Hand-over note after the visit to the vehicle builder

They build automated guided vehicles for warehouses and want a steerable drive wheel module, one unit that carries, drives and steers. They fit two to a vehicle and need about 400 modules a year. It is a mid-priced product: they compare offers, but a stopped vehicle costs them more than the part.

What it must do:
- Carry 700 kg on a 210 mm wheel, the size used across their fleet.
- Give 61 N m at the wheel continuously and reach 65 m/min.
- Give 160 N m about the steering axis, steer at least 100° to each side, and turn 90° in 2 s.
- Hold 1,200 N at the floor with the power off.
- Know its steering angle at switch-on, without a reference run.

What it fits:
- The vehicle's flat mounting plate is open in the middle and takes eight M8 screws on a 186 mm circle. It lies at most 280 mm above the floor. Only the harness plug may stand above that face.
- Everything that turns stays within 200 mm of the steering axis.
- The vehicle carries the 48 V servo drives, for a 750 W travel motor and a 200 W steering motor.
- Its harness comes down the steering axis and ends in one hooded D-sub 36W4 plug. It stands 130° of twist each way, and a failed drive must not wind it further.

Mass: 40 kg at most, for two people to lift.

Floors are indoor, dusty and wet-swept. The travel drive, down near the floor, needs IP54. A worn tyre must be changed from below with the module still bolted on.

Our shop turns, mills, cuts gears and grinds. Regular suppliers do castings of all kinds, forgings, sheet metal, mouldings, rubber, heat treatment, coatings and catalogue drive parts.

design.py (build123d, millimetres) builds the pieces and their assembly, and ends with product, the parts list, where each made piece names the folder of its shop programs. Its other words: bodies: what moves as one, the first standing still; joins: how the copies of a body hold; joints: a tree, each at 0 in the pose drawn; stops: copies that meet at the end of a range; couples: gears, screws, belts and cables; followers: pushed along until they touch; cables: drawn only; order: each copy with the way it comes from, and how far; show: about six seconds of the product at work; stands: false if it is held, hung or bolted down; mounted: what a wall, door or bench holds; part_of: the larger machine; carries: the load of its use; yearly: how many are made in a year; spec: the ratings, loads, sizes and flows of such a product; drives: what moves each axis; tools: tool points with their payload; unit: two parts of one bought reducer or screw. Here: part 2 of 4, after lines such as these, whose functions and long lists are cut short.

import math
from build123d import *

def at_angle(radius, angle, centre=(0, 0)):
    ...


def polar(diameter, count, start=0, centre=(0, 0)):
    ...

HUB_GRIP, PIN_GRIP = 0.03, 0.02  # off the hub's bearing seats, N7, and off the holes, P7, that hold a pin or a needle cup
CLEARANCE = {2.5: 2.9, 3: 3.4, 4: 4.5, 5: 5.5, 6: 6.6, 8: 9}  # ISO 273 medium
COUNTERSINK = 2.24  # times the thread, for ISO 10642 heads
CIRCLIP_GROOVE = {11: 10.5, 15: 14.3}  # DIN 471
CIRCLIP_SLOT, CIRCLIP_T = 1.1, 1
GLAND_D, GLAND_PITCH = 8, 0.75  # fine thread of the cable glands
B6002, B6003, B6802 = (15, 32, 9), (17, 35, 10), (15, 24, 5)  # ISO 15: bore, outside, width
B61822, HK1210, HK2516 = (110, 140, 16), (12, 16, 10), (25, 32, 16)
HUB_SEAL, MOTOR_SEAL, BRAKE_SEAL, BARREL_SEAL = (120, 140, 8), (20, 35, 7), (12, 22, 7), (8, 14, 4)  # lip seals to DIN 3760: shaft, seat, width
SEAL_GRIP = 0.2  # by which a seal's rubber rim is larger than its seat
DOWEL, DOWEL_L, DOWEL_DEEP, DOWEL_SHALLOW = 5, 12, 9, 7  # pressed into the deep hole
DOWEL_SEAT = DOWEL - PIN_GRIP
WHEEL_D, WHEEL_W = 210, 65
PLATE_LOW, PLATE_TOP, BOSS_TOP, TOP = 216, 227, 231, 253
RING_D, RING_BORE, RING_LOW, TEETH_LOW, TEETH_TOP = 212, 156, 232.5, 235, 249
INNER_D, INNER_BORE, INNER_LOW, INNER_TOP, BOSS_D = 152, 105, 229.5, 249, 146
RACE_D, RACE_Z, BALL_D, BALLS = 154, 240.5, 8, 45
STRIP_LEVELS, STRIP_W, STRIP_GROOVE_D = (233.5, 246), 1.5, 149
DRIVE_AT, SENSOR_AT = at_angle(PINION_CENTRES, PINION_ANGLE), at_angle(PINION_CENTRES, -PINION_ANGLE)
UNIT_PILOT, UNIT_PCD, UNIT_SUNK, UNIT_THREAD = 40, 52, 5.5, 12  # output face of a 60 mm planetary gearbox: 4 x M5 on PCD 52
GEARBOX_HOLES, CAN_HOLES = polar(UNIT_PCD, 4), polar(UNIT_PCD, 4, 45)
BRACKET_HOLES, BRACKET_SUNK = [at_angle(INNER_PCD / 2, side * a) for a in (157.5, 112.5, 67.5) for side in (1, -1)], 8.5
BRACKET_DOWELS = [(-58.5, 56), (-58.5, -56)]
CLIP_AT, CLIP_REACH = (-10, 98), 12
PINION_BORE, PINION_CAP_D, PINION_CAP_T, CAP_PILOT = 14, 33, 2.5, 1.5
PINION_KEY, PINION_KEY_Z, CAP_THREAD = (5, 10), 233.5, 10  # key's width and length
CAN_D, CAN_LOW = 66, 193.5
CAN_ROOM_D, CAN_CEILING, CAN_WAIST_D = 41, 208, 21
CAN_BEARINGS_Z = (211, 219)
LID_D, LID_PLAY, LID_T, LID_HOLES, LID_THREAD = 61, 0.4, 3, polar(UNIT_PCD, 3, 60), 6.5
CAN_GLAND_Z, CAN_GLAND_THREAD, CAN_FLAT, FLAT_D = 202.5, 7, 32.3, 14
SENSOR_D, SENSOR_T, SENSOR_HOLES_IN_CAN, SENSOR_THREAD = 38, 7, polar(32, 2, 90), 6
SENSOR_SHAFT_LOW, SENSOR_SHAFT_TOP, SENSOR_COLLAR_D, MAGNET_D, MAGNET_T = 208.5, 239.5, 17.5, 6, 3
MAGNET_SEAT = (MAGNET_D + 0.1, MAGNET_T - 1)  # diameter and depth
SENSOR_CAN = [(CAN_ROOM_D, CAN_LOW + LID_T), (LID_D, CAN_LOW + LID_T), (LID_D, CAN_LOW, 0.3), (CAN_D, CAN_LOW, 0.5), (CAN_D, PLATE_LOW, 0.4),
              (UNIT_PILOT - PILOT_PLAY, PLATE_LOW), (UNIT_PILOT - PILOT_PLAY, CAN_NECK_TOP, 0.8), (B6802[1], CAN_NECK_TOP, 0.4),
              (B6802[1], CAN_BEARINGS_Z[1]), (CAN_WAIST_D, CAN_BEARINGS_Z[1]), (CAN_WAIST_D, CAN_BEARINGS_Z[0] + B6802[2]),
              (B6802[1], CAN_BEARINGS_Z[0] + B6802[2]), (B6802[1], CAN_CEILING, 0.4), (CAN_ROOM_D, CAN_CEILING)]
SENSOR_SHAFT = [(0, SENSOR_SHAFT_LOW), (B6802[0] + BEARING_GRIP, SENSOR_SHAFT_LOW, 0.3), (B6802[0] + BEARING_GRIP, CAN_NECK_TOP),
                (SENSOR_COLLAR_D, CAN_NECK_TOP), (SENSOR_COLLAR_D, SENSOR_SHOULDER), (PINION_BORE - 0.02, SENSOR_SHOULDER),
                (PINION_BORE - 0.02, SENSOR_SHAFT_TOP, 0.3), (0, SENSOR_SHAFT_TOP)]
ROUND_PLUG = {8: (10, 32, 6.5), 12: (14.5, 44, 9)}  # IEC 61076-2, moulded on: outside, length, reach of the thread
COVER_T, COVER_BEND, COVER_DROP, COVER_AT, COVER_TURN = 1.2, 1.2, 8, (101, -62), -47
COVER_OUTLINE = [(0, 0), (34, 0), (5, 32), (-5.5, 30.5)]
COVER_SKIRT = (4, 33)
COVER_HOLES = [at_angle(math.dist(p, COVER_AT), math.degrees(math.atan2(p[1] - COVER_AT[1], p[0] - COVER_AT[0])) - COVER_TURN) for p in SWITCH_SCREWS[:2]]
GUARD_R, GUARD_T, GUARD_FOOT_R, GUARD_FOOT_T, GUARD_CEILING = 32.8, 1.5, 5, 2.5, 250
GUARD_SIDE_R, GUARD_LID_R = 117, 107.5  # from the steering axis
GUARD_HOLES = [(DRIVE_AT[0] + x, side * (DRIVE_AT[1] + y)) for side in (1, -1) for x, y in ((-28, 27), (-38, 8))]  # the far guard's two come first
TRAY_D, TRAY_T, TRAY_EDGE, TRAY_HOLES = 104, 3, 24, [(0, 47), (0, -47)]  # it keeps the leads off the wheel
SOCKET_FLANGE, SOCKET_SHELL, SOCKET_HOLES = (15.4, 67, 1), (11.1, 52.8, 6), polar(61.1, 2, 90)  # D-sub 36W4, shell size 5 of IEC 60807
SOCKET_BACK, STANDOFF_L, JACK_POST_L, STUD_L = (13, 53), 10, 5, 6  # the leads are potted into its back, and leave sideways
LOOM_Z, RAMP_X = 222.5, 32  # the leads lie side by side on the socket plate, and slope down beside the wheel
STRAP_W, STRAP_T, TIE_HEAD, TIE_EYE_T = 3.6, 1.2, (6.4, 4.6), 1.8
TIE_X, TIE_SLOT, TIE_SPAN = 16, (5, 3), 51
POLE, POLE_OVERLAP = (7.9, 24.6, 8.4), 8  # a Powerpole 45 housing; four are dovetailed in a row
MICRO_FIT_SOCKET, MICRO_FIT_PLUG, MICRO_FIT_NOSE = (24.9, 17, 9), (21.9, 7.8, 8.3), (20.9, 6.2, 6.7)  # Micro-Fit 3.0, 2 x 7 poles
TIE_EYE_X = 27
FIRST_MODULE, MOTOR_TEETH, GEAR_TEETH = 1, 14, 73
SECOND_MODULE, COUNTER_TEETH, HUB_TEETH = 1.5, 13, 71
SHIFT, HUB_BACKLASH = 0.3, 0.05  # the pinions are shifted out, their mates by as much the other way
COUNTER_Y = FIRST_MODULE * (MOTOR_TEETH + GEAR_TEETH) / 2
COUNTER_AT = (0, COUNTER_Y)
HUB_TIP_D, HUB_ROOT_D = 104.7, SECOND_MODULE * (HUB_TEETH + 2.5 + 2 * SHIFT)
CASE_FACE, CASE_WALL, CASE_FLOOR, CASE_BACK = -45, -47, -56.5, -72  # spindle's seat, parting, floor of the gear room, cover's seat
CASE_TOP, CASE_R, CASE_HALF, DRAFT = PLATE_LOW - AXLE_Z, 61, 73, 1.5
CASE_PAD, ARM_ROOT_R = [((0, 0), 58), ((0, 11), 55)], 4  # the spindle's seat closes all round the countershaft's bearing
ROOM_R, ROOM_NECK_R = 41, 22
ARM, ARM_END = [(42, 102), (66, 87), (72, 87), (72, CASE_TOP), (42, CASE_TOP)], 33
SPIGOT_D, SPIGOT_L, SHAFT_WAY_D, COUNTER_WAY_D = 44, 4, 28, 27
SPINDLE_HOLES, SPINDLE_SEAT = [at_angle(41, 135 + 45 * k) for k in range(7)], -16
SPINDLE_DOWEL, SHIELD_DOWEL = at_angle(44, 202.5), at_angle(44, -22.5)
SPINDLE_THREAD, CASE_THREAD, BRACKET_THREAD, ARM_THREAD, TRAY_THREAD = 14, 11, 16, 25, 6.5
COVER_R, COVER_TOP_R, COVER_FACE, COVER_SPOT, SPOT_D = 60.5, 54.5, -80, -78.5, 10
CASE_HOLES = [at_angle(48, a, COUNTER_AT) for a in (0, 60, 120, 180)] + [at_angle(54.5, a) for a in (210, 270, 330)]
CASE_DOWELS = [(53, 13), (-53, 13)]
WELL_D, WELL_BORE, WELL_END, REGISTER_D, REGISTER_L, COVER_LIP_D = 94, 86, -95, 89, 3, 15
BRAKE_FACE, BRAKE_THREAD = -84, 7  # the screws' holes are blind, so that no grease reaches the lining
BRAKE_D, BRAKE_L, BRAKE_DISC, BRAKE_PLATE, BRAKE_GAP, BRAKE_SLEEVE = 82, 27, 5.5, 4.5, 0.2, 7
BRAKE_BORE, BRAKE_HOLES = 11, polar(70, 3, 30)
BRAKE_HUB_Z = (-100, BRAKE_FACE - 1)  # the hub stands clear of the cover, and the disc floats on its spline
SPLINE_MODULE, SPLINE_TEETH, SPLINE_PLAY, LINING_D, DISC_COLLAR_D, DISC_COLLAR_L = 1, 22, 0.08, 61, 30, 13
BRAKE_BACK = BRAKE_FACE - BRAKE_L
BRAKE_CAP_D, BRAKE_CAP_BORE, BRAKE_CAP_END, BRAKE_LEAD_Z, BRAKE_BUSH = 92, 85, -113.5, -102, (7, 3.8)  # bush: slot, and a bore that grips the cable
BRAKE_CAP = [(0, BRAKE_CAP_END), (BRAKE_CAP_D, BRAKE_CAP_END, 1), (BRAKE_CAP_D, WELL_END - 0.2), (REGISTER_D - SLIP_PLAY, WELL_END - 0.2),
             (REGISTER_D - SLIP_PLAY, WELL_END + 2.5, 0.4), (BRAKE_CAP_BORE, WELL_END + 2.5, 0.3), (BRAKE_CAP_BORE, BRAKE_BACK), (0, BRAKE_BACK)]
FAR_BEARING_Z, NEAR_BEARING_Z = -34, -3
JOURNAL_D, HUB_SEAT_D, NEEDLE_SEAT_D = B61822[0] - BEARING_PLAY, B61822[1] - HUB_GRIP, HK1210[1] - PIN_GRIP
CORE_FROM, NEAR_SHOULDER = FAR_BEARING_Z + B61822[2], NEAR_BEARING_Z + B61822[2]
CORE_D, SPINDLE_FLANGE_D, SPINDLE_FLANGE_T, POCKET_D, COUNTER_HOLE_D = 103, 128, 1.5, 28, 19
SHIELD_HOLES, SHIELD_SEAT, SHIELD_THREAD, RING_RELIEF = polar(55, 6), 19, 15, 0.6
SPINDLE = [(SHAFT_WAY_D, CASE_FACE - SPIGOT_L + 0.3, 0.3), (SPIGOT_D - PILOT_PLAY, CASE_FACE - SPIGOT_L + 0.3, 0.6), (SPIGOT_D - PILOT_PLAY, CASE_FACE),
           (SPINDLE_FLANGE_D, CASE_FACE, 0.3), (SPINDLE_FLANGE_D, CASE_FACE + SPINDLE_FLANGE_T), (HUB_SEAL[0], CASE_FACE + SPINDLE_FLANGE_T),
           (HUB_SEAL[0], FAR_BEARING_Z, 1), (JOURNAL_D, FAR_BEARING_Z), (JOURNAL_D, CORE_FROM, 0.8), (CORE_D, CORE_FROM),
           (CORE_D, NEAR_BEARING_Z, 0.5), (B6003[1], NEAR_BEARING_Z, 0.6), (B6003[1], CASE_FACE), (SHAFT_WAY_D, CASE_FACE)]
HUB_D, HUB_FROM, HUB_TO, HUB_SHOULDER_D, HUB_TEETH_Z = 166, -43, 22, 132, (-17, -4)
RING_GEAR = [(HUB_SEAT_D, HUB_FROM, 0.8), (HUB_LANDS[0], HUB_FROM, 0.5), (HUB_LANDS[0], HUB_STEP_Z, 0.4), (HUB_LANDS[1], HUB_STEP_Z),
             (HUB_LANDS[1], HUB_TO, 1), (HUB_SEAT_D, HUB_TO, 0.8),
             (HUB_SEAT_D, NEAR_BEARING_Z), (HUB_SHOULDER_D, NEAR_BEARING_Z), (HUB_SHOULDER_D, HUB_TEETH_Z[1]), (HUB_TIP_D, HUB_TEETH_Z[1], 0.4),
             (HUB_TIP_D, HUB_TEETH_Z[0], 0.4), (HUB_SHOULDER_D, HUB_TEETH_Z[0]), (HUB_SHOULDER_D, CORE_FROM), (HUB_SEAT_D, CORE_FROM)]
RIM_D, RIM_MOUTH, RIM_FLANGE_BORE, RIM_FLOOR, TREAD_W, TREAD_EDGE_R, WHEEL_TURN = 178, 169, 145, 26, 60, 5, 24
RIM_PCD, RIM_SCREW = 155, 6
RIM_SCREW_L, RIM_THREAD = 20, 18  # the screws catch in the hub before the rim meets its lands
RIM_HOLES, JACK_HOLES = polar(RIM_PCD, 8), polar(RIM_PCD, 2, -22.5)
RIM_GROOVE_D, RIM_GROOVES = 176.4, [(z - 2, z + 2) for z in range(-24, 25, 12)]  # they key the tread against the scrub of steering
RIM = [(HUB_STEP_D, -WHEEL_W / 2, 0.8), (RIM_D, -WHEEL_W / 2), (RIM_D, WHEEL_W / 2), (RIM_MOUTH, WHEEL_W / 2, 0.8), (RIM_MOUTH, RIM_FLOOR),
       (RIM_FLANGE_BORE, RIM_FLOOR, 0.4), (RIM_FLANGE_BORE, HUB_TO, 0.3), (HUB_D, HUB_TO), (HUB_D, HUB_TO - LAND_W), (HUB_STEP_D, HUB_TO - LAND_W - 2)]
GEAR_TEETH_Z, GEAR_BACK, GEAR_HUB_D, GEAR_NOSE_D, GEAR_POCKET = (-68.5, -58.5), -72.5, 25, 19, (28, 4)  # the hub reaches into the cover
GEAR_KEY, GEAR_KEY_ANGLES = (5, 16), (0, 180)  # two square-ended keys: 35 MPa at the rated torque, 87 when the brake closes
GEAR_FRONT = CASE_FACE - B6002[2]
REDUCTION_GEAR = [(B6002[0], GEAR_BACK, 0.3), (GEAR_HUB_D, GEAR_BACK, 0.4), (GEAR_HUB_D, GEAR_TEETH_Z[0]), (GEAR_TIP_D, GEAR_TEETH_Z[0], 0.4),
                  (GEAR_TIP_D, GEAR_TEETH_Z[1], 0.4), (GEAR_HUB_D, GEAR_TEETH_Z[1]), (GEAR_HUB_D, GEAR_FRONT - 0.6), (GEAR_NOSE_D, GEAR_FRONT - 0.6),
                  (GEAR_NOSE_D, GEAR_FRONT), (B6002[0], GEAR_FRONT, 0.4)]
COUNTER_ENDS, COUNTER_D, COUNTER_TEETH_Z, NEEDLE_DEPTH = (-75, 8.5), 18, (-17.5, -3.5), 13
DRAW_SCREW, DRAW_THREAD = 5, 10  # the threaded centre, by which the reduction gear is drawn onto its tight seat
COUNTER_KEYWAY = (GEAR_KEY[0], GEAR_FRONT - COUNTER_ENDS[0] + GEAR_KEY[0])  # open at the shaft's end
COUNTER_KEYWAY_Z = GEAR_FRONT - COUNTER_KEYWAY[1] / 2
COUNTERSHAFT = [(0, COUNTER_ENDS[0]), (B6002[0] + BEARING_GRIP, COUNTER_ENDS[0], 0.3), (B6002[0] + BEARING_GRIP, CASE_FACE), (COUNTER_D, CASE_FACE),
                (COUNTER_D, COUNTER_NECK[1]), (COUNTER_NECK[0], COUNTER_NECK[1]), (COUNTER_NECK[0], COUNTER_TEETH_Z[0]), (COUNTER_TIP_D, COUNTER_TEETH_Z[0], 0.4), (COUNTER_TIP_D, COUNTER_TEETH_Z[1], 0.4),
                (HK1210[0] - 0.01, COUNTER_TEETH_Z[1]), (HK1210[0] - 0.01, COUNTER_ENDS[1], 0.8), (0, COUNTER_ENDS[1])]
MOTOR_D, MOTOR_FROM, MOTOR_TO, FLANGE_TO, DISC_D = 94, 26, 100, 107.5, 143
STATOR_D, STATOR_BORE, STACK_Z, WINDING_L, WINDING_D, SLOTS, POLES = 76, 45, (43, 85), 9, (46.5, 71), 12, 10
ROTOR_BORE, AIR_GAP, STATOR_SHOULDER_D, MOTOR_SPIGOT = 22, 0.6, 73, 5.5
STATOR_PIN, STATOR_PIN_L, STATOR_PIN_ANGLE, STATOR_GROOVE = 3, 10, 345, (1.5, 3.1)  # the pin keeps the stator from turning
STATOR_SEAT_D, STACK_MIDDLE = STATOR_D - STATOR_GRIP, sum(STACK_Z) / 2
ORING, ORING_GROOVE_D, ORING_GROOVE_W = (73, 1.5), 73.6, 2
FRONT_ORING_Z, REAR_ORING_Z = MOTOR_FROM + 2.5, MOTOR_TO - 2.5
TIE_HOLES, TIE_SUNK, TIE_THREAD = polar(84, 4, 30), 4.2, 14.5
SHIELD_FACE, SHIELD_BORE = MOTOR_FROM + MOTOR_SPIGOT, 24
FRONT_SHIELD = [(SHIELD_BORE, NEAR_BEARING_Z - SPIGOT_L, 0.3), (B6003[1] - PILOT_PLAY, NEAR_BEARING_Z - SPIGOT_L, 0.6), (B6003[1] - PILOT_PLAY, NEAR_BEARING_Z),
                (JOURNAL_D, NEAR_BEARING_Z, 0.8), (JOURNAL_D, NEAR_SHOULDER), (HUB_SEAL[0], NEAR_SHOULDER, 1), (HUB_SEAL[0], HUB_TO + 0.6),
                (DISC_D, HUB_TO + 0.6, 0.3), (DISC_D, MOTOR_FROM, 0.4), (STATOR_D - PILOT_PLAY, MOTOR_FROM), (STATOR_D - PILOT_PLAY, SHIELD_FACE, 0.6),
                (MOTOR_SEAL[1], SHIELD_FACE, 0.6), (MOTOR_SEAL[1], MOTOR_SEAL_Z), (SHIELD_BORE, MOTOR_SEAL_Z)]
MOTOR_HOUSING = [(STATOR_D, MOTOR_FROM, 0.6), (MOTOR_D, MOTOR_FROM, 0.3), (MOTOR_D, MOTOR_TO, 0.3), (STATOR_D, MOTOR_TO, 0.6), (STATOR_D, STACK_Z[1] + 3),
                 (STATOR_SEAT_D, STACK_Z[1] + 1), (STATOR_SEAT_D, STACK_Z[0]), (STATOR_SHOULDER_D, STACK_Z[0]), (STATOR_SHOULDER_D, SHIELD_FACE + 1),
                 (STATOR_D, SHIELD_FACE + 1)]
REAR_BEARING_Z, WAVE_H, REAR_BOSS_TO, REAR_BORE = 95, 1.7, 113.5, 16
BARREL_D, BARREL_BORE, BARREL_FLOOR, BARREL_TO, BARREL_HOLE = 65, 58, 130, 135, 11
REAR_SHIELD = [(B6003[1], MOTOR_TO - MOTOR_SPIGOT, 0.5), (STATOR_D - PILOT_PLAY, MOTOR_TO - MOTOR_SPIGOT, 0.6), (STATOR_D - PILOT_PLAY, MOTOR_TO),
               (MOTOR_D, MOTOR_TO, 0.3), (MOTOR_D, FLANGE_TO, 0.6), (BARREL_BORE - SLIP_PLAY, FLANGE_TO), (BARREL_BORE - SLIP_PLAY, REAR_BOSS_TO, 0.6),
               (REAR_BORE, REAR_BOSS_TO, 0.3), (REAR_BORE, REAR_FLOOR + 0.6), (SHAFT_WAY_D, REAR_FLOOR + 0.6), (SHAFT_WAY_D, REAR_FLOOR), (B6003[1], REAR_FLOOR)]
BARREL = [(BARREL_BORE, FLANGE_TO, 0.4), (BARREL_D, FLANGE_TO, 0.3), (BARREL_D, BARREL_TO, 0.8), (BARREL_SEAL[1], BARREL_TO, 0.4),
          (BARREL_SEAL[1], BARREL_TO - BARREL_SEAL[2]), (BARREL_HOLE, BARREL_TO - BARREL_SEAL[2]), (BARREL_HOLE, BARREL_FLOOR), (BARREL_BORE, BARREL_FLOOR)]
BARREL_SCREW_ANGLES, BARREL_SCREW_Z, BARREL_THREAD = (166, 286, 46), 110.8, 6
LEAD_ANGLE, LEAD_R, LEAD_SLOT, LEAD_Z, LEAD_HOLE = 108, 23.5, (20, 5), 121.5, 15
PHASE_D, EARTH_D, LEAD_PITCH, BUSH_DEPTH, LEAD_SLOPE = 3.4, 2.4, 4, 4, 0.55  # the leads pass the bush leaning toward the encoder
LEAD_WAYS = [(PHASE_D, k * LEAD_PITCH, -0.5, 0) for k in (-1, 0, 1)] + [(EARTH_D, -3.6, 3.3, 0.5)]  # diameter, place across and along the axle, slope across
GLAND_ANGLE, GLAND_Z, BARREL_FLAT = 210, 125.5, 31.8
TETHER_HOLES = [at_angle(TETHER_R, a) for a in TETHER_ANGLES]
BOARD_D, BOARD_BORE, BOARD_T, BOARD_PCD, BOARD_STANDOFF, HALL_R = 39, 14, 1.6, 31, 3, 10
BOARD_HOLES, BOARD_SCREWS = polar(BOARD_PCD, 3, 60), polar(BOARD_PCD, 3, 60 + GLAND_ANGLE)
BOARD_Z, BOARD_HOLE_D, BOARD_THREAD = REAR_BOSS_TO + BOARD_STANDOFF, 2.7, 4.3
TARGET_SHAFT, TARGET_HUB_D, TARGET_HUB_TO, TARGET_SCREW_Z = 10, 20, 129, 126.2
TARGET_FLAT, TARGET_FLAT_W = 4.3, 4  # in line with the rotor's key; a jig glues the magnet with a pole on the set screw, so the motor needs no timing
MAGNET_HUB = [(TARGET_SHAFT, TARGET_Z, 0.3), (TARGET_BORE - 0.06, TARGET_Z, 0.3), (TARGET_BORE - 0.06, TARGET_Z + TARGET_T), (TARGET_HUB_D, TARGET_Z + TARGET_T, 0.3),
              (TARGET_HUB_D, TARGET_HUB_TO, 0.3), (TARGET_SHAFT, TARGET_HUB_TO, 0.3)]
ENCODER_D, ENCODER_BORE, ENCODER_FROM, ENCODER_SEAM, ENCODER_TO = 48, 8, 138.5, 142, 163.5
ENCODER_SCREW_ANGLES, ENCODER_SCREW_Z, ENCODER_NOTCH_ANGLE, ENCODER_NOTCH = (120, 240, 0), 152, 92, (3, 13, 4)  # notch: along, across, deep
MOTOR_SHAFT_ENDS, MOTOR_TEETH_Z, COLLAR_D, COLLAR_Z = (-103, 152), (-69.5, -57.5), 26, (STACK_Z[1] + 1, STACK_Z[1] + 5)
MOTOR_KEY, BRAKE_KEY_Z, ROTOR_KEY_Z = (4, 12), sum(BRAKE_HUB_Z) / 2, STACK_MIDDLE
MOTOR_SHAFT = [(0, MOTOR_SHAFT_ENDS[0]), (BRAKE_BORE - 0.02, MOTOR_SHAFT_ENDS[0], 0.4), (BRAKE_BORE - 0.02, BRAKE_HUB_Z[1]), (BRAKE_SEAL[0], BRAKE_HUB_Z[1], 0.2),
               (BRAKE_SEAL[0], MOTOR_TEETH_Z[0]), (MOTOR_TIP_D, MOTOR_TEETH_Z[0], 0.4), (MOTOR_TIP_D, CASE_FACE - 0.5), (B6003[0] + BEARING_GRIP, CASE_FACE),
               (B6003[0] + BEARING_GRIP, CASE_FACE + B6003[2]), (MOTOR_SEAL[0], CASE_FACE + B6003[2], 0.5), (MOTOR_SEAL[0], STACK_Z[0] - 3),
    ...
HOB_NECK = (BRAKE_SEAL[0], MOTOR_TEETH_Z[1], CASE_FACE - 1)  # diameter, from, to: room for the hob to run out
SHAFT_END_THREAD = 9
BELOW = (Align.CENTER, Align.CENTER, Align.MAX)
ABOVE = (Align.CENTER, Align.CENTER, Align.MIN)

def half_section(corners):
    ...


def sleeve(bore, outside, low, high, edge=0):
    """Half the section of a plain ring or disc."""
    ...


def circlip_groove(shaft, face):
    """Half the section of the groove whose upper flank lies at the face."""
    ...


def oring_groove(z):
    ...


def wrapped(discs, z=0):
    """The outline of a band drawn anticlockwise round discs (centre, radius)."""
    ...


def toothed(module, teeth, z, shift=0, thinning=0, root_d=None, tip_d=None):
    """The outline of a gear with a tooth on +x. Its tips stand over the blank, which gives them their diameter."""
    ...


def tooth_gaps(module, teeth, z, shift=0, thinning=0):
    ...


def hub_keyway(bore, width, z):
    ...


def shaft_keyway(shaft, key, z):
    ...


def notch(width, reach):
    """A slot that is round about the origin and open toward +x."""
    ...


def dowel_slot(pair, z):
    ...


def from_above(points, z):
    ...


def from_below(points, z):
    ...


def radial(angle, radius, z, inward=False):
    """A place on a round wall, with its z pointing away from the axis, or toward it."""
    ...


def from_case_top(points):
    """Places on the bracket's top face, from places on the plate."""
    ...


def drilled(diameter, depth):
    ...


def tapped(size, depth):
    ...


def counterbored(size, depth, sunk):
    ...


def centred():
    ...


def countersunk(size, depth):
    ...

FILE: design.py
def make_sensor_can():
    with BuildPart() as can:
        revolve(half_section(SENSOR_CAN), Axis.Z)
        with Locations(*from_above(CAN_HOLES, PLATE_LOW)):
            tapped(5, UNIT_THREAD)
        with Locations(*from_below(LID_HOLES, CAN_LOW + LID_T)):
            tapped(3, LID_THREAD)
        with Locations(*from_below(SENSOR_HOLES_IN_CAN, CAN_CEILING)):
            tapped(2.5, SENSOR_THREAD)
        with Locations(radial(0, CAN_FLAT + 2, CAN_GLAND_Z)):
            drilled(FLAT_D, 2)
        with Locations(radial(0, CAN_FLAT, CAN_GLAND_Z)):
            drilled(GLAND_D, CAN_GLAND_THREAD)
            drilled(GLAND_D - GLAND_PITCH, CAN_FLAT - CAN_ROOM_D / 2 + 1)
    return can.part


def make_sensor_lid():
    with BuildPart() as lid:
        with BuildSketch():
            Circle((LID_D - LID_PLAY) / 2)
        extrude(amount=LID_T)
        with Locations(*from_below(LID_HOLES, 0)):
            countersunk(3, LID_T)
    return lid.part


def make_sensor_shaft():
    with BuildPart() as shaft:
        revolve(half_section(SENSOR_SHAFT), Axis.Z)
        revolve(circlip_groove(B6802[0], CAN_BEARINGS_Z[0]), Axis.Z, mode=Mode.SUBTRACT)
        extrude(shaft_keyway(PINION_BORE, PINION_KEY, PINION_KEY_Z), PINION_KEY[0], mode=Mode.SUBTRACT)
        with Locations((0, 0, SENSOR_SHAFT_TOP)):
            tapped(5, CAP_THREAD)
        with Locations(*from_below([(0, 0)], SENSOR_SHAFT_LOW)):
            drilled(*MAGNET_SEAT)
    return shaft.part


def switch_cover(side):
    bend_z = -COVER_BEND
    with BuildPart() as cover:
        with BuildSketch():
            Polygon(*COVER_OUTLINE, align=None)
            with Locations(*COVER_HOLES):
                Circle(CLEARANCE[2.5] / 2, mode=Mode.SUBTRACT)
        extrude(amount=COVER_T)
        with BuildSketch(Plane.YZ.offset(COVER_SKIRT[0])):  # the skirt toward the pinion
            with Locations((0, bend_z)):
                Circle(COVER_BEND + COVER_T)
                Circle(COVER_BEND, mode=Mode.SUBTRACT)
                Rectangle(5, 5, align=(Align.MAX, Align.MIN), mode=Mode.INTERSECT)
            with Locations((-COVER_BEND, bend_z)):
                Rectangle(COVER_T, COVER_DROP - COVER_BEND, align=(Align.MAX, Align.MAX))
        extrude(amount=COVER_SKIRT[1] - COVER_SKIRT[0])
        if side > 0:
            mirror(about=Plane.XZ, mode=Mode.REPLACE)
    return cover.part


def make_near_switch_cover():
    return switch_cover(-1)


def make_far_switch_cover():
    return switch_cover(1)


def pinion_guard(side):
    """Drawn in its place on the plate; side is -1 for the near one."""
    holes, high = GUARD_HOLES[:2], GUARD_CEILING - PLATE_TOP
    with BuildPart() as guard:
        extrude(wrapped([(DRIVE_AT, GUARD_R), *[(hole, GUARD_FOOT_R) for hole in holes]], PLATE_TOP), GUARD_FOOT_T)
        with Locations((*DRIVE_AT, PLATE_TOP)):
            Cylinder(GUARD_R, high + GUARD_T, align=ABOVE)
            Cylinder(GUARD_R - GUARD_T, high, align=ABOVE, mode=Mode.SUBTRACT)
        with Locations((0, 0, PLATE_TOP)):
            Cylinder(GUARD_SIDE_R, high, align=ABOVE, mode=Mode.SUBTRACT)
            Cylinder(GUARD_LID_R, high + GUARD_T, align=ABOVE, mode=Mode.SUBTRACT)
        with Locations(*from_above(holes, PLATE_TOP + GUARD_FOOT_T)):
            drilled(CLEARANCE[4], GUARD_FOOT_T)
        if side < 0:
            mirror(about=Plane.XZ, mode=Mode.REPLACE)
    return guard.part


def make_near_pinion_guard():
    return pinion_guard(-1)


def make_far_pinion_guard():
    return pinion_guard(1)


def tray_outline():
    with BuildSketch() as outline:
        Circle(TRAY_D / 2)
        with Locations((TRAY_EDGE, 0)):
            Rectangle(TRAY_D, TRAY_D, align=(Align.MIN, Align.CENTER), mode=Mode.SUBTRACT)
        fillet(outline.vertices().group_by(Axis.X)[-1], 3)
        with Locations(*TRAY_HOLES):
            Circle(CLEARANCE[4] / 2, mode=Mode.SUBTRACT)
        with Locations((TIE_X, 0)), GridLocations(0, TIE_SPAN + TIE_SLOT[1], 1, 2):
            Rectangle(*TIE_SLOT, mode=Mode.SUBTRACT)
    return outline.sketch


def make_socket_plate():
    with BuildPart() as tray:
        extrude(tray_outline(), TRAY_T)
        with Locations(*from_above(SOCKET_HOLES, TRAY_T)):
            tapped(3, TRAY_T)
    return tray.part


# ---------------------------------------------------------------- made pieces of the axle


def lean(height):
    return height * math.tan(math.radians(DRAFT))


def gear_room(z, more=0):
    return wrapped([((0, 0), ROOM_NECK_R + more), (COUNTER_AT, ROOM_R + more)], z)


def bracket_casting(stock=0):
    """The bracket before its holes; stock is left on the faces that are machined."""
    back, top = CASE_BACK - stock, CASE_TOP + 6

    def side_view(z):
        less = lean(CASE_WALL - z)
        return wrapped([((0, 0), CASE_R - less), ((CASE_HALF - 4, top - 4), 4 - less), ((4 - CASE_HALF, top - 4), 4 - less)], z)

    def pad(z):
        return wrapped([(centre, radius - 0.4 * (z - CASE_WALL)) for centre, radius in CASE_PAD], z)

    with BuildPart() as arms:
        with Locations((0, 0, CASE_WALL)):
            Box(4 * CASE_HALF, 4 * CASE_TOP, 1, align=BELOW)
        for side in (1, -1):
            with BuildSketch(Plane.XY.offset(CASE_WALL)) as root:
                Polygon(*[(side * x, top - 1 if y == CASE_TOP else y) for x, y in ARM[::side]], align=None)
                fillet(root.vertices(), 3)
            extrude(amount=ARM_END - CASE_WALL, taper=1)
        wall = arms.faces().filter_by_position(Axis.Z, CASE_WALL - 0.01, CASE_WALL + 0.01).sort_by(SortBy.AREA)[-1]
        fillet([edge for wire in wall.inner_wires() for edge in wire.edges()], ARM_ROOT_R)
        extrude(side_view(CASE_WALL), ARM_END - CASE_WALL + 1, taper=1, mode=Mode.INTERSECT)

    with BuildPart() as casting:
        loft([side_view(CASE_WALL), side_view(back)], ruled=True)
        loft([pad(CASE_WALL), pad(CASE_FACE + 3)], ruled=True)
        wall = casting.faces().filter_by_position(Axis.Z, CASE_WALL - 0.01, CASE_WALL + 0.01).sort_by(SortBy.AREA)[-1]
        fillet(wall.inner_wires()[0].edges(), 2)
        extrude(wrapped(CASE_PAD, CASE_FACE + stock), 4, mode=Mode.SUBTRACT)
        add(arms.part)
        loft([gear_room(CASE_FLOOR, -lean(CASE_FLOOR - CASE_BACK)), gear_room(back, lean(stock))], ruled=True, mode=Mode.SUBTRACT)
        fillet(casting.edges().filter_by_position(Axis.Z, CASE_FLOOR - 0.01, CASE_FLOOR + 0.01).filter_by(Plane.XY), 2)
        if not stock:
            split(bisect_by=Plane.XZ.offset(-CASE_TOP), keep=Keep.TOP)
    return casting.part


def make_bracket():
    with BuildPart() as bracket:
        add(bracket_casting())
        with Locations((0, 0, CASE_FACE)):
            drilled(SPIGOT_D, SPIGOT_L)
            drilled(SHAFT_WAY_D, CASE_FACE - CASE_FLOOR)
        with Locations((*COUNTER_AT, CASE_FACE)):
            drilled(B6002[1], B6002[2])
            drilled(COUNTER_WAY_D, CASE_FACE - CASE_FLOOR)
        with Locations(*from_above(SPINDLE_HOLES, CASE_FACE)):
            tapped(8, SPINDLE_THREAD)
        with Locations(*from_above([SPINDLE_DOWEL], CASE_FACE)):
            drilled(DOWEL_SEAT, DOWEL_DEEP)
        with Locations(*from_below(CASE_HOLES, CASE_BACK)):
            tapped(5, CASE_THREAD)
        with Locations(*from_below(CASE_DOWELS, CASE_BACK)):
            drilled(DOWEL_SEAT, DOWEL_DEEP)
        with Locations(*from_case_top(BRACKET_HOLES[:2])):
            tapped(8, BRACKET_THREAD)
        with Locations(*from_case_top(BRACKET_HOLES[2:])):
            drilled(8, ARM_THREAD)
        with Locations(*from_case_top(TRAY_HOLES)):
            tapped(4, TRAY_THREAD)
        with Locations(*from_case_top(BRACKET_DOWELS)):
            drilled(DOWEL_SEAT, DOWEL_DEEP)
    return bracket.part


def cover_casting(stock=0):
    """The gear cover with the brake's well, before its holes."""
    face, end = CASE_BACK + stock, WELL_END - stock

    def side_view(z):
        less = lean(CASE_BACK - z)
        return wrapped([((0, 0), COVER_R - less), (COUNTER_AT, COVER_TOP_R - less)], z)

    with BuildPart() as casting:
        loft([side_view(face), side_view(COVER_FACE)], ruled=True)
        fillet(casting.edges().group_by(Axis.Z)[0], 1)
        revolve(half_section([(0, COVER_FACE), (WELL_D + 2 * lean(COVER_FACE - WELL_END), COVER_FACE), (WELL_D - 2 * lean(stock), end), (0, end)]), Axis.Z)
        fillet(casting.edges().filter_by_position(Axis.Z, COVER_FACE - 0.01, COVER_FACE + 0.01).sort_by(SortBy.LENGTH)[-1], 1.5)
        floor, bore = BRAKE_FACE - stock, WELL_BORE - 2 * stock
        revolve(half_section([(0, floor), (bore - 2 * stock, floor), (bore, end), (0, end)]), Axis.Z, mode=Mode.SUBTRACT)
        if stock:
            fillet(casting.edges().filter_by_position(Axis.Z, floor - 0.01, floor + 0.01), stock)
    return casting.part


def make_gear_cover():
    with BuildPart() as cover:
        add(cover_casting())
        with Locations(*from_below([(0, 0)], WELL_END)):
            drilled(REGISTER_D, REGISTER_L)
        with Locations((0, 0, CASE_BACK)):
            drilled(BRAKE_SEAL[1], BRAKE_SEAL[2])
            drilled(COVER_LIP_D, CASE_BACK - BRAKE_FACE)
        with Locations((*COUNTER_AT, CASE_BACK)):
            drilled(*GEAR_POCKET)
        with Locations(*from_below(CASE_HOLES, COVER_SPOT - 2)):
            drilled(SPOT_D, 2)
            drilled(CLEARANCE[5], CASE_BACK - COVER_SPOT + 2)
        with Locations(*from_above(CASE_DOWELS[:1], CASE_BACK)):
            drilled(DOWEL, CASE_BACK - COVER_FACE + 1)
        extrude(dowel_slot(CASE_DOWELS, COVER_FACE), CASE_BACK - COVER_FACE, mode=Mode.SUBTRACT)
        with Locations(*from_below(BRAKE_HOLES, BRAKE_FACE)):
            tapped(4, BRAKE_THREAD)
    return cover.part


def make_brake_cap():
    with BuildPart() as cap:
        revolve(half_section(BRAKE_CAP), Axis.Z)
        with Locations(*from_below(BRAKE_HOLES, BRAKE_CAP_END)):
            drilled(CLEARANCE[4], BRAKE_BACK - BRAKE_CAP_END)
        slot = radial(0, BRAKE_CAP_D / 2, BRAKE_LEAD_Z) * notch(BRAKE_BUSH[0], BRAKE_FACE - BRAKE_LEAD_Z)  # open to the mouth, to pass over the lead
        extrude(slot, -5, mode=Mode.SUBTRACT)
    return cap.part


def make_spindle():
    with BuildPart() as spindle:
        revolve(half_section(SPINDLE), Axis.Z)
        with BuildSketch(Plane.XY.offset(CORE_FROM)):  # the pinion's pocket, open toward the ring gear
            SlotCenterPoint((0, COUNTER_Y + POCKET_D / 2), COUNTER_AT, POCKET_D)
        extrude(amount=NEAR_BEARING_Z - CORE_FROM, mode=Mode.SUBTRACT)
        with Locations((*COUNTER_AT, CORE_FROM)):
            drilled(COUNTER_HOLE_D, CORE_FROM - CASE_FACE)
        with Locations(*from_below([COUNTER_AT], CASE_FACE)):  # only the bearing's outer ring is touched
            drilled(COUNTER_WAY_D, RING_RELIEF)
        with Locations(*from_above(SPINDLE_HOLES, NEAR_BEARING_Z)):
            counterbored(8, NEAR_BEARING_Z - CASE_FACE, NEAR_BEARING_Z - SPINDLE_SEAT)
        with Locations(*from_above(SHIELD_HOLES, NEAR_BEARING_Z)):
            tapped(6, SHIELD_THREAD)
        with Locations(*from_above([SHIELD_DOWEL], NEAR_BEARING_Z)):
            drilled(DOWEL_SEAT, DOWEL_DEEP)
        with Locations(*from_below([SPINDLE_DOWEL], CASE_FACE)):
            drilled(DOWEL, DOWEL_SHALLOW)
    return spindle.part


def hub_teeth(z):
    """The room inside the ring gear's teeth, with a gap on +x."""
    return toothed(SECOND_MODULE, HUB_TEETH, z, SHIFT, -HUB_BACKLASH, HUB_TIP_D - 0.2, HUB_ROOT_D)


def make_ring_gear():
    with BuildPart() as gear:
        revolve(half_section(RING_GEAR), Axis.Z)
        extrude(hub_teeth(HUB_TEETH_Z[0]), HUB_TEETH_Z[1] - HUB_TEETH_Z[0], mode=Mode.SUBTRACT)
        with Locations(*from_above(RIM_HOLES, HUB_TO)):
            tapped(RIM_SCREW, RIM_THREAD)
    return gear.part


def make_rim():
    with BuildPart() as rim:
        revolve(half_section(RIM), Axis.Z)
        for span in RIM_GROOVES:
            revolve(sleeve(RIM_GROOVE_D, RIM_D + 1, *span), Axis.Z, mode=Mode.SUBTRACT)
        with Locations(*from_above(RIM_HOLES, RIM_FLOOR)):
            drilled(CLEARANCE[RIM_SCREW], RIM_FLOOR - HUB_TO)
        with Locations(*from_above(JACK_HOLES, RIM_FLOOR)):  # for pushing a worn wheel off
            drilled(RIM_SCREW, RIM_FLOOR - HUB_TO)
    return rim.part


def make_tread():
    with BuildPart() as tread:
        with BuildSketch(Plane.XZ) as section:
            Polygon((RIM_D / 2, -WHEEL_W / 2), (WHEEL_D / 2, -TREAD_W / 2), (WHEEL_D / 2, TREAD_W / 2), (RIM_D / 2, WHEEL_W / 2), align=None)
            fillet(section.vertices().group_by(Axis.X)[-1], TREAD_EDGE_R)
        revolve(axis=Axis.Z)
        for span in RIM_GROOVES:
            revolve(sleeve(RIM_GROOVE_D, RIM_D + 1, *span), Axis.Z)
    return tread.part

def make_countershaft():
    with BuildPart() as shaft:
        revolve(half_section(COUNTERSHAFT), Axis.Z)
        revolve(circlip_groove(B6002[0], GEAR_BACK), Axis.Z, mode=Mode.SUBTRACT)
        extrude(tooth_gaps(SECOND_MODULE, COUNTER_TEETH, COUNTER_TEETH_Z[0], SHIFT, HUB_BACKLASH), COUNTER_TEETH_Z[1] - COUNTER_TEETH_Z[0], mode=Mode.SUBTRACT)
        for angle in GEAR_KEY_ANGLES:
            extrude(Rot(0, 0, angle) * shaft_keyway(B6002[0], COUNTER_KEYWAY, COUNTER_KEYWAY_Z), GEAR_KEY[0], mode=Mode.SUBTRACT)
        with Locations(*from_below([(0, 0)], COUNTER_ENDS[0])):
            tapped(DRAW_SCREW, DRAW_THREAD)
        with Locations((0, 0, COUNTER_ENDS[1])):
            centred()
    return shaft.part


def make_reduction_gear():
    with BuildPart() as gear:
        revolve(half_section(REDUCTION_GEAR), Axis.Z)
        extrude(tooth_gaps(FIRST_MODULE, GEAR_TEETH, GEAR_TEETH_Z[0], -SHIFT, HUB_BACKLASH), GEAR_TEETH_Z[1] - GEAR_TEETH_Z[0], mode=Mode.SUBTRACT)
        for angle in GEAR_KEY_ANGLES:
            extrude(Rot(0, 0, angle) * hub_keyway(B6002[0], GEAR_KEY[0], GEAR_BACK), GEAR_FRONT - GEAR_BACK, mode=Mode.SUBTRACT)
    return gear.part


def make_motor_shaft():
    with BuildPart() as shaft:
        revolve(half_section(MOTOR_SHAFT), Axis.Z)
        revolve(sleeve(HOB_NECK[0], COLLAR_D, *HOB_NECK[1:]), Axis.Z, mode=Mode.SUBTRACT)
        revolve(circlip_groove(BRAKE_BORE, BRAKE_HUB_Z[0]), Axis.Z, mode=Mode.SUBTRACT)
        extrude(tooth_gaps(FIRST_MODULE, MOTOR_TEETH, MOTOR_TEETH_Z[0], SHIFT, HUB_BACKLASH), MOTOR_TEETH_Z[1] - MOTOR_TEETH_Z[0], mode=Mode.SUBTRACT)
        for seat, z in ((BRAKE_BORE, BRAKE_KEY_Z), (ROTOR_BORE, ROTOR_KEY_Z)):
            extrude(shaft_keyway(seat, MOTOR_KEY, z), MOTOR_KEY[0], mode=Mode.SUBTRACT)
        with Locations((TARGET_FLAT, 0, TARGET_SCREW_Z)):
            Box(TARGET_SHAFT, TARGET_SHAFT, TARGET_FLAT_W, align=(Align.MIN, Align.CENTER, Align.CENTER), mode=Mode.SUBTRACT)
        with Locations((0, 0, MOTOR_SHAFT_ENDS[1])):
            tapped(3, SHAFT_END_THREAD)
        with Locations(*from_below([(0, 0)], MOTOR_SHAFT_ENDS[0])):
            centred()
    return shaft.part


def make_front_shield():
    with BuildPart() as shield:
        revolve(half_section(FRONT_SHIELD), Axis.Z)
        revolve(oring_groove(FRONT_ORING_Z), Axis.Z, mode=Mode.SUBTRACT)
        with Locations(*from_above(SHIELD_HOLES, SHIELD_FACE)):
            counterbored(6, SHIELD_FACE - NEAR_BEARING_Z, SHIELD_FACE - SHIELD_SEAT)
        with Locations(*from_above(TIE_HOLES, MOTOR_FROM)):
            tapped(4, TIE_THREAD)
        with Locations(*from_below([COUNTER_AT], NEAR_BEARING_Z)):
            drilled(NEEDLE_SEAT_D, NEEDLE_DEPTH)
        with Locations(*from_below([SHIELD_DOWEL], NEAR_BEARING_Z)):
            drilled(DOWEL, DOWEL_SHALLOW)
    return shield.part


def make_motor_housing():
    with BuildPart() as housing:
        revolve(half_section(MOTOR_HOUSING), Axis.Z)
        with Locations(*from_above(TIE_HOLES, MOTOR_TO)):
            drilled(CLEARANCE[4], MOTOR_TO - MOTOR_FROM)
        with Locations(radial(STATOR_PIN_ANGLE, MOTOR_D / 2, STACK_MIDDLE)):
            drilled(STATOR_PIN - PIN_GRIP, STATOR_PIN_L)
    return housing.part


def make_rear_shield():
    with BuildPart() as shield:
        revolve(half_section(REAR_SHIELD), Axis.Z)
        revolve(oring_groove(REAR_ORING_Z), Axis.Z, mode=Mode.SUBTRACT)
        with Locations(*from_above(TIE_HOLES, FLANGE_TO)):
            counterbored(4, FLANGE_TO - MOTOR_TO, TIE_SUNK)
        with Locations(*from_above(BOARD_SCREWS, REAR_BOSS_TO)):
            tapped(2.5, BOARD_THREAD)
        with Locations(*[radial(a, BARREL_BORE / 2, BARREL_SCREW_Z) for a in BARREL_SCREW_ANGLES]):
            tapped(3, BARREL_THREAD)
        with BuildSketch(Plane.XY.offset(REAR_BOSS_TO)):  # way of the motor's leads
            with Locations(at_angle(LEAD_R, LEAD_ANGLE)):
                SlotOverall(*LEAD_SLOT, rotation=LEAD_ANGLE + 90)
        extrude(amount=MOTOR_TO - MOTOR_SPIGOT - REAR_BOSS_TO, mode=Mode.SUBTRACT)
    return shield.part


def make_barrel():
    with BuildPart() as barrel:
        revolve(half_section(BARREL), Axis.Z)
        with Locations(*[radial(a, BARREL_D / 2, BARREL_SCREW_Z) for a in BARREL_SCREW_ANGLES]):
            drilled(CLEARANCE[3], 5)
        with Locations(radial(LEAD_ANGLE, BARREL_D / 2, LEAD_Z)):
            drilled(LEAD_HOLE, 6)
        with Locations(radial(GLAND_ANGLE, BARREL_FLAT + 2, GLAND_Z)):
            drilled(FLAT_D, 2)
            drilled(GLAND_D, 6.5)
        with Locations(*from_above(TETHER_HOLES, BARREL_TO)):
            drilled(2.5, BARREL_TO - BARREL_FLOOR)
    return barrel.part


def make_magnet_hub():
    with BuildPart() as hub:
        revolve(half_section(MAGNET_HUB), Axis.Z)
        with Locations(radial(0, TARGET_HUB_D / 2, TARGET_SCREW_Z)):
            drilled(3, TARGET_HUB_D / 2)
    return hub.part


def make_hall_board():
    with BuildPart() as board:
        with BuildSketch():
            Circle(BOARD_D / 2)
            Circle(BOARD_BORE / 2, mode=Mode.SUBTRACT)
            with Locations(*BOARD_HOLES):
                Circle(BOARD_HOLE_D / 2, mode=Mode.SUBTRACT)
        extrude(amount=BOARD_T)
    return board.part


# ---------------------------------------------------------------- bought standard parts

CAP_HEAD = {2.5: (4.5, 2), 3: (5.5, 2.5), 4: (7, 3), 5: (8.5, 4), 6: (10, 5), 8: (13, 6)}  # ISO 4762: head, key
BUTTON_HEAD = {2.5: (4.7, 1.4, 1.5), 3: (5.7, 1.65, 2), 4: (7.6, 2.2, 2.5)}  # ISO 7380: head, height, key


def screw(size, length, head, key):
    """A screw from the corners of its head, outward from the shank."""
    top = head[-1][1]
    with BuildPart() as part:
        revolve(half_section([(0, -length), (size, -length, 0.1 * size), *head, (0, top)]), Axis.Z)
        with BuildSketch(Plane.XY.offset(top)):
            RegularPolygon(key / 2, 6, major_radius=False)
        extrude(amount=-0.4 * size, mode=Mode.SUBTRACT)
    return part.part


def make_cap_screw(size, length):
    across, key = CAP_HEAD[size]
    return screw(size, length, [(size, 0), (across, 0), (across, size, 0.1 * size)], key)


def make_button_screw(size, length):
    across, high, key = BUTTON_HEAD[size]
    return screw(size, length, [(size, 0), (across, 0), (across, 0.15 * high), (0.82 * across, 0.65 * high), (0.5 * across, high)], key)


def make_countersunk_screw(size, length):
    return screw(size, length, [(size, (1 - COUNTERSINK) * size / 2), (COUNTERSINK * size, 0)], 0.6 * size)


def make_set_screw(size, length):
    return screw(size, length, [(size, 0)], size / 2)


def ring(bore, outside, low, high, edge=0):
    with BuildPart() as part:
        revolve(sleeve(bore, outside, low, high, edge), Axis.Z)
    return part.part


def make_pin(diameter, length):
    return ring(0, diameter, 0, length, 0.1 * diameter)


def make_spring_pin(diameter, length):
    wall = 0.2 * diameter
    with BuildPart() as pin:
        with Locations((0, 0, -length / 2)):
            Cylinder(diameter / 2, length)
            chamfer(pin.edges().filter_by(GeomType.CIRCLE), wall, wall / 2)
            Cylinder(diameter / 2 - wall, length, mode=Mode.SUBTRACT)
        with Locations((0, -diameter / 2, -length / 2)):
            Box(0.12 * diameter, diameter, length, mode=Mode.SUBTRACT)
    return pin.part


def make_ball():
    with BuildPart() as ball:
        Sphere(BALL_D / 2)
    return ball.part


def make_key(width, length):
    with BuildPart() as key:
        with BuildSketch():
            SlotOverall(length, width)
        extrude(amount=width)
    return key.part


def make_square_key(width, length):
    with BuildPart() as key:
        Box(length, width, width, align=ABOVE)
        chamfer(key.edges().filter_by(Axis.X), 0.25)
    return key.part


def make_standoff(length):
    """Hexagon of 5.5 with an M3 stud that points down, and an M3 thread in its top."""
    with BuildPart() as standoff:
        with BuildSketch():
            RegularPolygon(2.75, 6, major_radius=False)
        extrude(amount=length)
        revolve(half_section([(0, -STUD_L), (3, -STUD_L, 0.3), (3, 0), (0, 0)]), Axis.Z)
        with Locations((0, 0, length)):
            drilled(3, standoff_thread(length))
    return standoff.part


def standoff_thread(length):
    return min(STUD_L, length - 1)


CIRCLIP = {11: (3.3, 1.8, 1.5, 3, 2.6), 15: (3.6, 2.2, 1.7, 3.4, 3.3)}  # DIN 471: lug's height, back, plier holes, lug's width, gap


def make_circlip(shaft):
    lug, back, hole, wide, gap = CIRCLIP[shaft]
    inner, across = CIRCLIP_GROOVE[shaft] / 2, gap / 2 + wide / 2
    with BuildPart() as clip:
        with BuildSketch() as flat:
            with Locations((0, 0.2 * back)):
                Circle(inner + 0.8 * back)
            with Locations((-across, -0.6 * inner), (across, -0.6 * inner)):
                Rectangle(wide, inner + lug, align=(Align.CENTER, Align.MAX))
            Circle(inner + lug, mode=Mode.INTERSECT)
            Circle(inner, mode=Mode.SUBTRACT)
            Rectangle(gap, inner + 2 * lug, align=(Align.CENTER, Align.MAX), mode=Mode.SUBTRACT)
            fillet(flat.vertices(), 0.15 * back)
            down = math.sqrt((inner + lug - hole) ** 2 - across**2)
            with Locations((-across, -down), (across, -down)):
                Circle(hole / 2, mode=Mode.SUBTRACT)
        extrude(amount=CIRCLIP_T)
    return clip.part


def make_bearing_inner(bore, outside, width):
    return ring(bore, bore + 0.32 * (outside - bore), 0, width)


def make_bearing_outer(bore, outside, width):
    return ring(bore + 0.32 * (outside - bore) + 0.4, outside, 0, width, 0.3)


WHEEL_BALLS, MOTOR_BALLS = (8, 28), (4.76, 10)  # diameter and number


def make_grooved_ring(size, balls, side):
    """Side is 1 for a bearing's outer ring and -1 for its inner one."""
    (bore, outside, width), ball = size, balls[0]
    race = (bore + outside) / 2
    with BuildPart() as part:
        revolve(sleeve(*sorted((race + side * 0.6 * ball, outside if side > 0 else bore)), 0, width, 0.07 * ball), Axis.Z)
        with Locations((0, 0, width / 2)):
            Torus(race / 2, ball / 2 + 0.04, mode=Mode.SUBTRACT)
    return part.part


def make_caged_balls(size, balls):
    (bore, outside, width), (ball, count) = size, balls
    race = (bore + outside) / 2
    with BuildPart() as row:
        revolve(sleeve(race - 0.35 * ball, race + 0.35 * ball, width / 2 - 0.2 * ball, width / 2 + 0.6 * ball), Axis.Z)
        with Locations(*from_above(polar(race, count), width / 2)):
            Sphere(ball / 2)
    return row.part


NEEDLES = {HK1210: (1.5, 22, 0.5), HK2516: (2.5, 28, 1)}  # diameter, number, the cup's wall


def make_needle_cup(size):
    (bore, outside, width), (needle, _, wall) = size, NEEDLES[size]
    with BuildPart() as cup:
        Cylinder(outside / 2, width)
        fillet(cup.edges().filter_by(GeomType.CIRCLE), 0.8 * wall)
        Cylinder(outside / 2 - wall, width - 2 * wall, mode=Mode.SUBTRACT)
        Cylinder(bore / 2 + 0.2 * needle, width, mode=Mode.SUBTRACT)  # the lips keep the cage in
    return Pos(0, 0, width / 2) * cup.part


def make_needles(size):
    (bore, _, width), (needle, count, wall) = size, NEEDLES[size]
    middle, room = (bore + needle) / 2, width - 2 * wall
    with BuildPart() as needles:
        Cylinder(middle + 0.25 * needle, room - 0.2)  # the cage
        Cylinder(middle - 0.2 * needle, room, mode=Mode.SUBTRACT)
        with PolarLocations(middle, count):
            Cylinder(needle / 2 - 0.01, room - 0.4 * needle - 0.6)
    return Pos(0, 0, width / 2) * needles.part


def make_shaft_seal(bore, outside, width, dust_lip=False):
    """The air side lies on z = 0."""
    case = [(0.93, 0), (1, 0.1), (1, 0.9), (0.93, 1), (0.76, 1), (0.72, 0.95), (0.72, 0.28)]
    lip = [(0.3, 0.28), (0.25, 0.42), (0.3, 0.56), (0.4, 0.62), (0.4, 0.72), (0.3, 0.76), (0.36, 0.88), (0.23, 0.95), (0, 0.74), (0, 0.7), (0.205, 0.28)]
    lip += [(0, 0.08), (0, 0.03), (0.22, 0.08), (0.26, 0)] if dust_lip else [(0.22, 0)]
    with BuildPart() as seal:
        revolve(half_section([(bore + a * (outside + SEAL_GRIP - bore), b * width) for a, b in case] + [(bore + 2 * a * width, b * width) for a, b in lip]), Axis.Z)
    return seal.part


def make_seal_strip():
    lip = RING_BORE + 0.6  # it presses on the outer ring
    with BuildPart() as strip:
        revolve(half_section([(STRIP_GROOVE_D, 0), (INNER_D + 0.6, 0), (lip, 0.6), (lip, 1.1), (INNER_D + 0.6, STRIP_W), (STRIP_GROOVE_D, STRIP_W)]), Axis.Z)
    return strip.part


def make_oring():
    with BuildPart() as oring:
        Torus((ORING_GROOVE_D + ORING[1]) / 2, ORING[1] / 2)
    return oring.part


def make_wave_washer():
    thickness = 0.4
    wave = (WAVE_H - thickness) / 2
    edges = [Edge.make_spline([(*at_angle(d / 2, a), wave + wave * math.cos(math.radians(3 * a))) for a in range(0, 360, 10)], periodic=True) for d in (29, 34.6)]
    with BuildPart() as washer:
        extrude(Face.make_surface_from_curves(*edges), amount=thickness, dir=(0, 0, 1))
    return washer.part


def make_grease_nipple():
    with BuildPart() as nipple:
        revolve(half_section([(2.5, -5.5), (6, -5.5, 0.6), (6, 3), (4.9, 4.4), (4.9, 5.8), (6.5, 6.8), (6.5, 7.9), (3.2, 10.5), (2, 10.5), (2, 10),
                              (0, 10), (0, 3), (2.5, 3)]), Axis.Z)
        with BuildSketch():
            RegularPolygon(3.5, 6, major_radius=False, rotation=30)
            Circle(1.25, mode=Mode.SUBTRACT)
        extrude(amount=3)
        with Locations((0, 0, 9.6)):
            Sphere(0.9)  # the ball that closes it
    return nipple.part


GLAND_H, GLAND_THREAD, GLAND_BORE, BOOT_L = 12, 4, 4, 9


def make_gland():
    with BuildPart() as gland:
        revolve(half_section([(0, -GLAND_THREAD), (GLAND_D, -GLAND_THREAD, 0.5), (GLAND_D, 0), (9.5, 0), (9.5, GLAND_H - 2), (7.5, GLAND_H), (0, GLAND_H)]), Axis.Z)
        for z, high in ((0, 3), (4.5, 4.5)):
            with BuildSketch(Plane.XY.offset(z)):
                RegularPolygon(5.5, 6, major_radius=False)
            extrude(amount=high)
        Cylinder(GLAND_BORE / 2, 3 * GLAND_H, mode=Mode.SUBTRACT)
    return gland.part


def make_gland_boot():
    with BuildPart() as boot:
        revolve(half_section([(GLAND_BORE, GLAND_H), (6.8, GLAND_H), (5.4, GLAND_H + BOOT_L), (GLAND_BORE, GLAND_H + BOOT_L)]), Axis.Z)
    return boot.part


def make_brake_bush():
    """It sits in the cap's slot with a lip on each side of the wall, and the gear cover shuts it in."""
    (slot, bore), reach = BRAKE_BUSH, WELL_END - BRAKE_LEAD_Z
    wall = (BRAKE_CAP_D - BRAKE_CAP_BORE) / 2 + 0.3
    with BuildPart() as bush:
        extrude(notch(slot + SEAL_GRIP, reach), -wall)
        extrude(notch(slot + 2, reach), 1)
        extrude(Pos(0, 0, -wall) * notch(slot + 2, reach), -1)
        Cylinder(bore / 2, 3 * BUSH_DEPTH, mode=Mode.SUBTRACT)
    return bush.part


def make_lead_bush():
    seat, collar = LEAD_HOLE + SEAL_GRIP, LEAD_HOLE + 2
    with BuildPart() as bush:
        revolve(half_section([(0, -BUSH_DEPTH), (seat, -BUSH_DEPTH, 0.4), (seat, 0), (collar, 0), (collar, 1, 0.4), (0, 1)]), Axis.Z)
        for d, aside, along, skew in LEAD_WAYS:
            with Locations(Location(Plane((along, -aside, -BUSH_DEPTH / 2), z_dir=(LEAD_SLOPE, -skew, 1)))):
                Cylinder(d / 2, 4 * BUSH_DEPTH, mode=Mode.SUBTRACT)
    return bush.part


CLIP_BORE, CLIP_T, CLIP_W = ROUND_PLUG[8][0], 1.2, 10


def make_cable_clip():
    """The screw's hole is at the origin; the brake's socket lies along x at y = -CLIP_REACH."""
    with BuildPart() as clip:
        with BuildSketch(Plane.YZ):
            with Locations((-CLIP_REACH, 0)):
                Rectangle(CLIP_REACH + 5, 2 * CLIP_T, align=(Align.MIN, Align.MIN))
            with Locations((-CLIP_REACH, CLIP_T + CLIP_BORE / 2)):
                Circle(CLIP_T + CLIP_BORE / 2)
                Circle(CLIP_BORE / 2, mode=Mode.SUBTRACT)
        extrude(amount=CLIP_W / 2, both=True)
        with Locations((0, 0, 2 * CLIP_T)):
            drilled(4.4, 2 * CLIP_T)
    return clip.part


def strap(corners, plane):
    """The loop of a cable tie round the corners of what it holds."""
    with BuildSketch(plane) as loop:
        Polygon(*corners, align=None)
        offset(amount=STRAP_T)
        Polygon(*corners, align=None, mode=Mode.SUBTRACT)
    return loop.sketch


def make_cable_tie():
    """Through the socket plate's slots and round all leads; the plate's underside lies on z = 0."""
    half, high = TIE_SPAN / 2, LOOM_Z - PLATE_LOW + 2.8
    with BuildPart() as tie:
        extrude(strap([(-half, 0), (half, 0), (half, high), (-half, high)], Plane.YZ), STRAP_W / 2, both=True)
        with Locations((0, 0, high)):
            Box(TIE_HEAD[0], *TIE_HEAD, align=ABOVE)
    return tie.part


def make_plug_tie():
    """Round the travel motor's two sockets; its eye lies under the plate, on z = 0."""
    wide, narrow, waist = 2 * POLE[0], MICRO_FIT_SOCKET[0] / 2, -STRAP_T - POLE[2]
    side = [(narrow, waist - MICRO_FIT_SOCKET[2]), (wide, waist), (wide, -STRAP_T)]
    with BuildPart() as tie:
        extrude(strap(side + [(-x, z) for x, z in side[::-1]], Plane.XZ), STRAP_W / 2, both=True)
        with Locations((wide, 0, 0)):
            Box(TIE_HEAD[1], TIE_HEAD[0], TIE_HEAD[0], align=(Align.MIN, Align.CENTER, Align.MAX))
        extrude(Pos(TIE_EYE_X, 0) * Rot(0, 0, 180) * notch(8.8, TIE_EYE_X - wide), -TIE_EYE_T)
        with Locations((TIE_EYE_X, 0, 0)):
            drilled(4.4, TIE_EYE_T)
    return tie.part


# ---------------------------------------------------------------- bought units


def make_stator_stack():
    with BuildPart() as stack:
        with BuildSketch(Plane.XY.offset(STACK_Z[0])):
            Circle(STATOR_D / 2)
            Circle(STATOR_BORE / 2, mode=Mode.SUBTRACT)
            with PolarLocations(STATOR_BORE / 2, SLOTS):
                Rectangle(2.4, 2, mode=Mode.SUBTRACT)  # slot mouths between the teeth
            with PolarLocations(STATOR_D / 2, 1, STATOR_PIN_ANGLE):
                Rectangle(*STATOR_GROOVE, align=(Align.MAX, Align.CENTER), mode=Mode.SUBTRACT)
        extrude(amount=STACK_Z[1] - STACK_Z[0])
    return stack.part


def make_stator_windings():
    with BuildPart() as windings:
        for z in (STACK_Z[0] - WINDING_L, STACK_Z[1]):
            revolve(sleeve(*WINDING_D, z, z + WINDING_L, 1), Axis.Z)
        with Locations((0, 0, STACK_Z[0] - WINDING_L), (0, 0, STACK_Z[1] + WINDING_L)):
            with PolarLocations(sum(WINDING_D) / 4, SLOTS):
                Box(16, 1, 1.5 * WINDING_L, mode=Mode.SUBTRACT)  # between the coils
    return windings.part


def make_rotor():
    with BuildPart() as rotor:
        with BuildSketch(Plane.XY.offset(STACK_Z[0] - 1)):
            Circle(STATOR_BORE / 2 - AIR_GAP)
            Circle(ROTOR_BORE / 2, mode=Mode.SUBTRACT)
            with PolarLocations(STATOR_BORE / 2 - AIR_GAP, POLES):
                Rectangle(6, 1, mode=Mode.SUBTRACT)  # between the magnets
            add(hub_keyway(ROTOR_BORE, MOTOR_KEY[0], 0), mode=Mode.SUBTRACT)
        extrude(amount=COLLAR_Z[0] - STACK_Z[0] + 1)
    return rotor.part


def make_brake_body():
    """The brake's face lies on z = 0; its lead leaves at +x."""
    low = BRAKE_DISC + BRAKE_PLATE + BRAKE_GAP
    with BuildPart() as body:
        revolve(sleeve(DISC_COLLAR_D + 1, BRAKE_D, -BRAKE_L, -low, 0.6), Axis.Z)
        with Locations(*BRAKE_HOLES):
            Cylinder(BRAKE_SLEEVE / 2, low, align=BELOW)
            drilled(4.3, BRAKE_L)
        with Locations(radial(0, BRAKE_D / 2, BRAKE_LEAD_Z - BRAKE_FACE)):
            drilled(4.5, 2)
    return body.part


def make_brake_armature():
    face = -BRAKE_DISC - BRAKE_GAP
    with BuildPart() as plate:
        revolve(sleeve(DISC_COLLAR_D + 1, BRAKE_D - 1, face - BRAKE_PLATE, face), Axis.Z)
        with Locations(*BRAKE_HOLES):
            drilled(BRAKE_SLEEVE + 0.3, BRAKE_L)
    return plate.part


def spline(z, play=0):
    pitch_d = SPLINE_MODULE * SPLINE_TEETH
    return toothed(SPLINE_MODULE, SPLINE_TEETH, z, thinning=-play, root_d=pitch_d - SPLINE_MODULE + 3 * play, tip_d=pitch_d + SPLINE_MODULE + 3 * play)


def make_brake_hub():
    low, high = BRAKE_HUB_Z
    with BuildPart() as hub:
        extrude(spline(low), high - low)
        with Locations((0, 0, high)):
            drilled(BRAKE_BORE, high - low)
        extrude(hub_keyway(BRAKE_BORE, MOTOR_KEY[0], low), high - low, mode=Mode.SUBTRACT)
    return hub.part


def make_brake_disc():
    with BuildPart() as disc:
        revolve(half_section([(0, 0), (LINING_D, 0), (LINING_D, -BRAKE_DISC), (DISC_COLLAR_D, -BRAKE_DISC), (DISC_COLLAR_D, -DISC_COLLAR_L, 0.5),
                              (0, -DISC_COLLAR_L)]), Axis.Z)
        extrude(spline(-DISC_COLLAR_L, SPLINE_PLAY), DISC_COLLAR_L, mode=Mode.SUBTRACT)
    return disc.part


ENCODER_HUB_D, ENCODER_HUB_TO = 14, MOTOR_SHAFT_ENDS[1] + 3
ENCODER_SCREW_SEATS = [radial(angle, ENCODER_D / 2 - 0.2, ENCODER_SCREW_Z) for angle in ENCODER_SCREW_ANGLES]
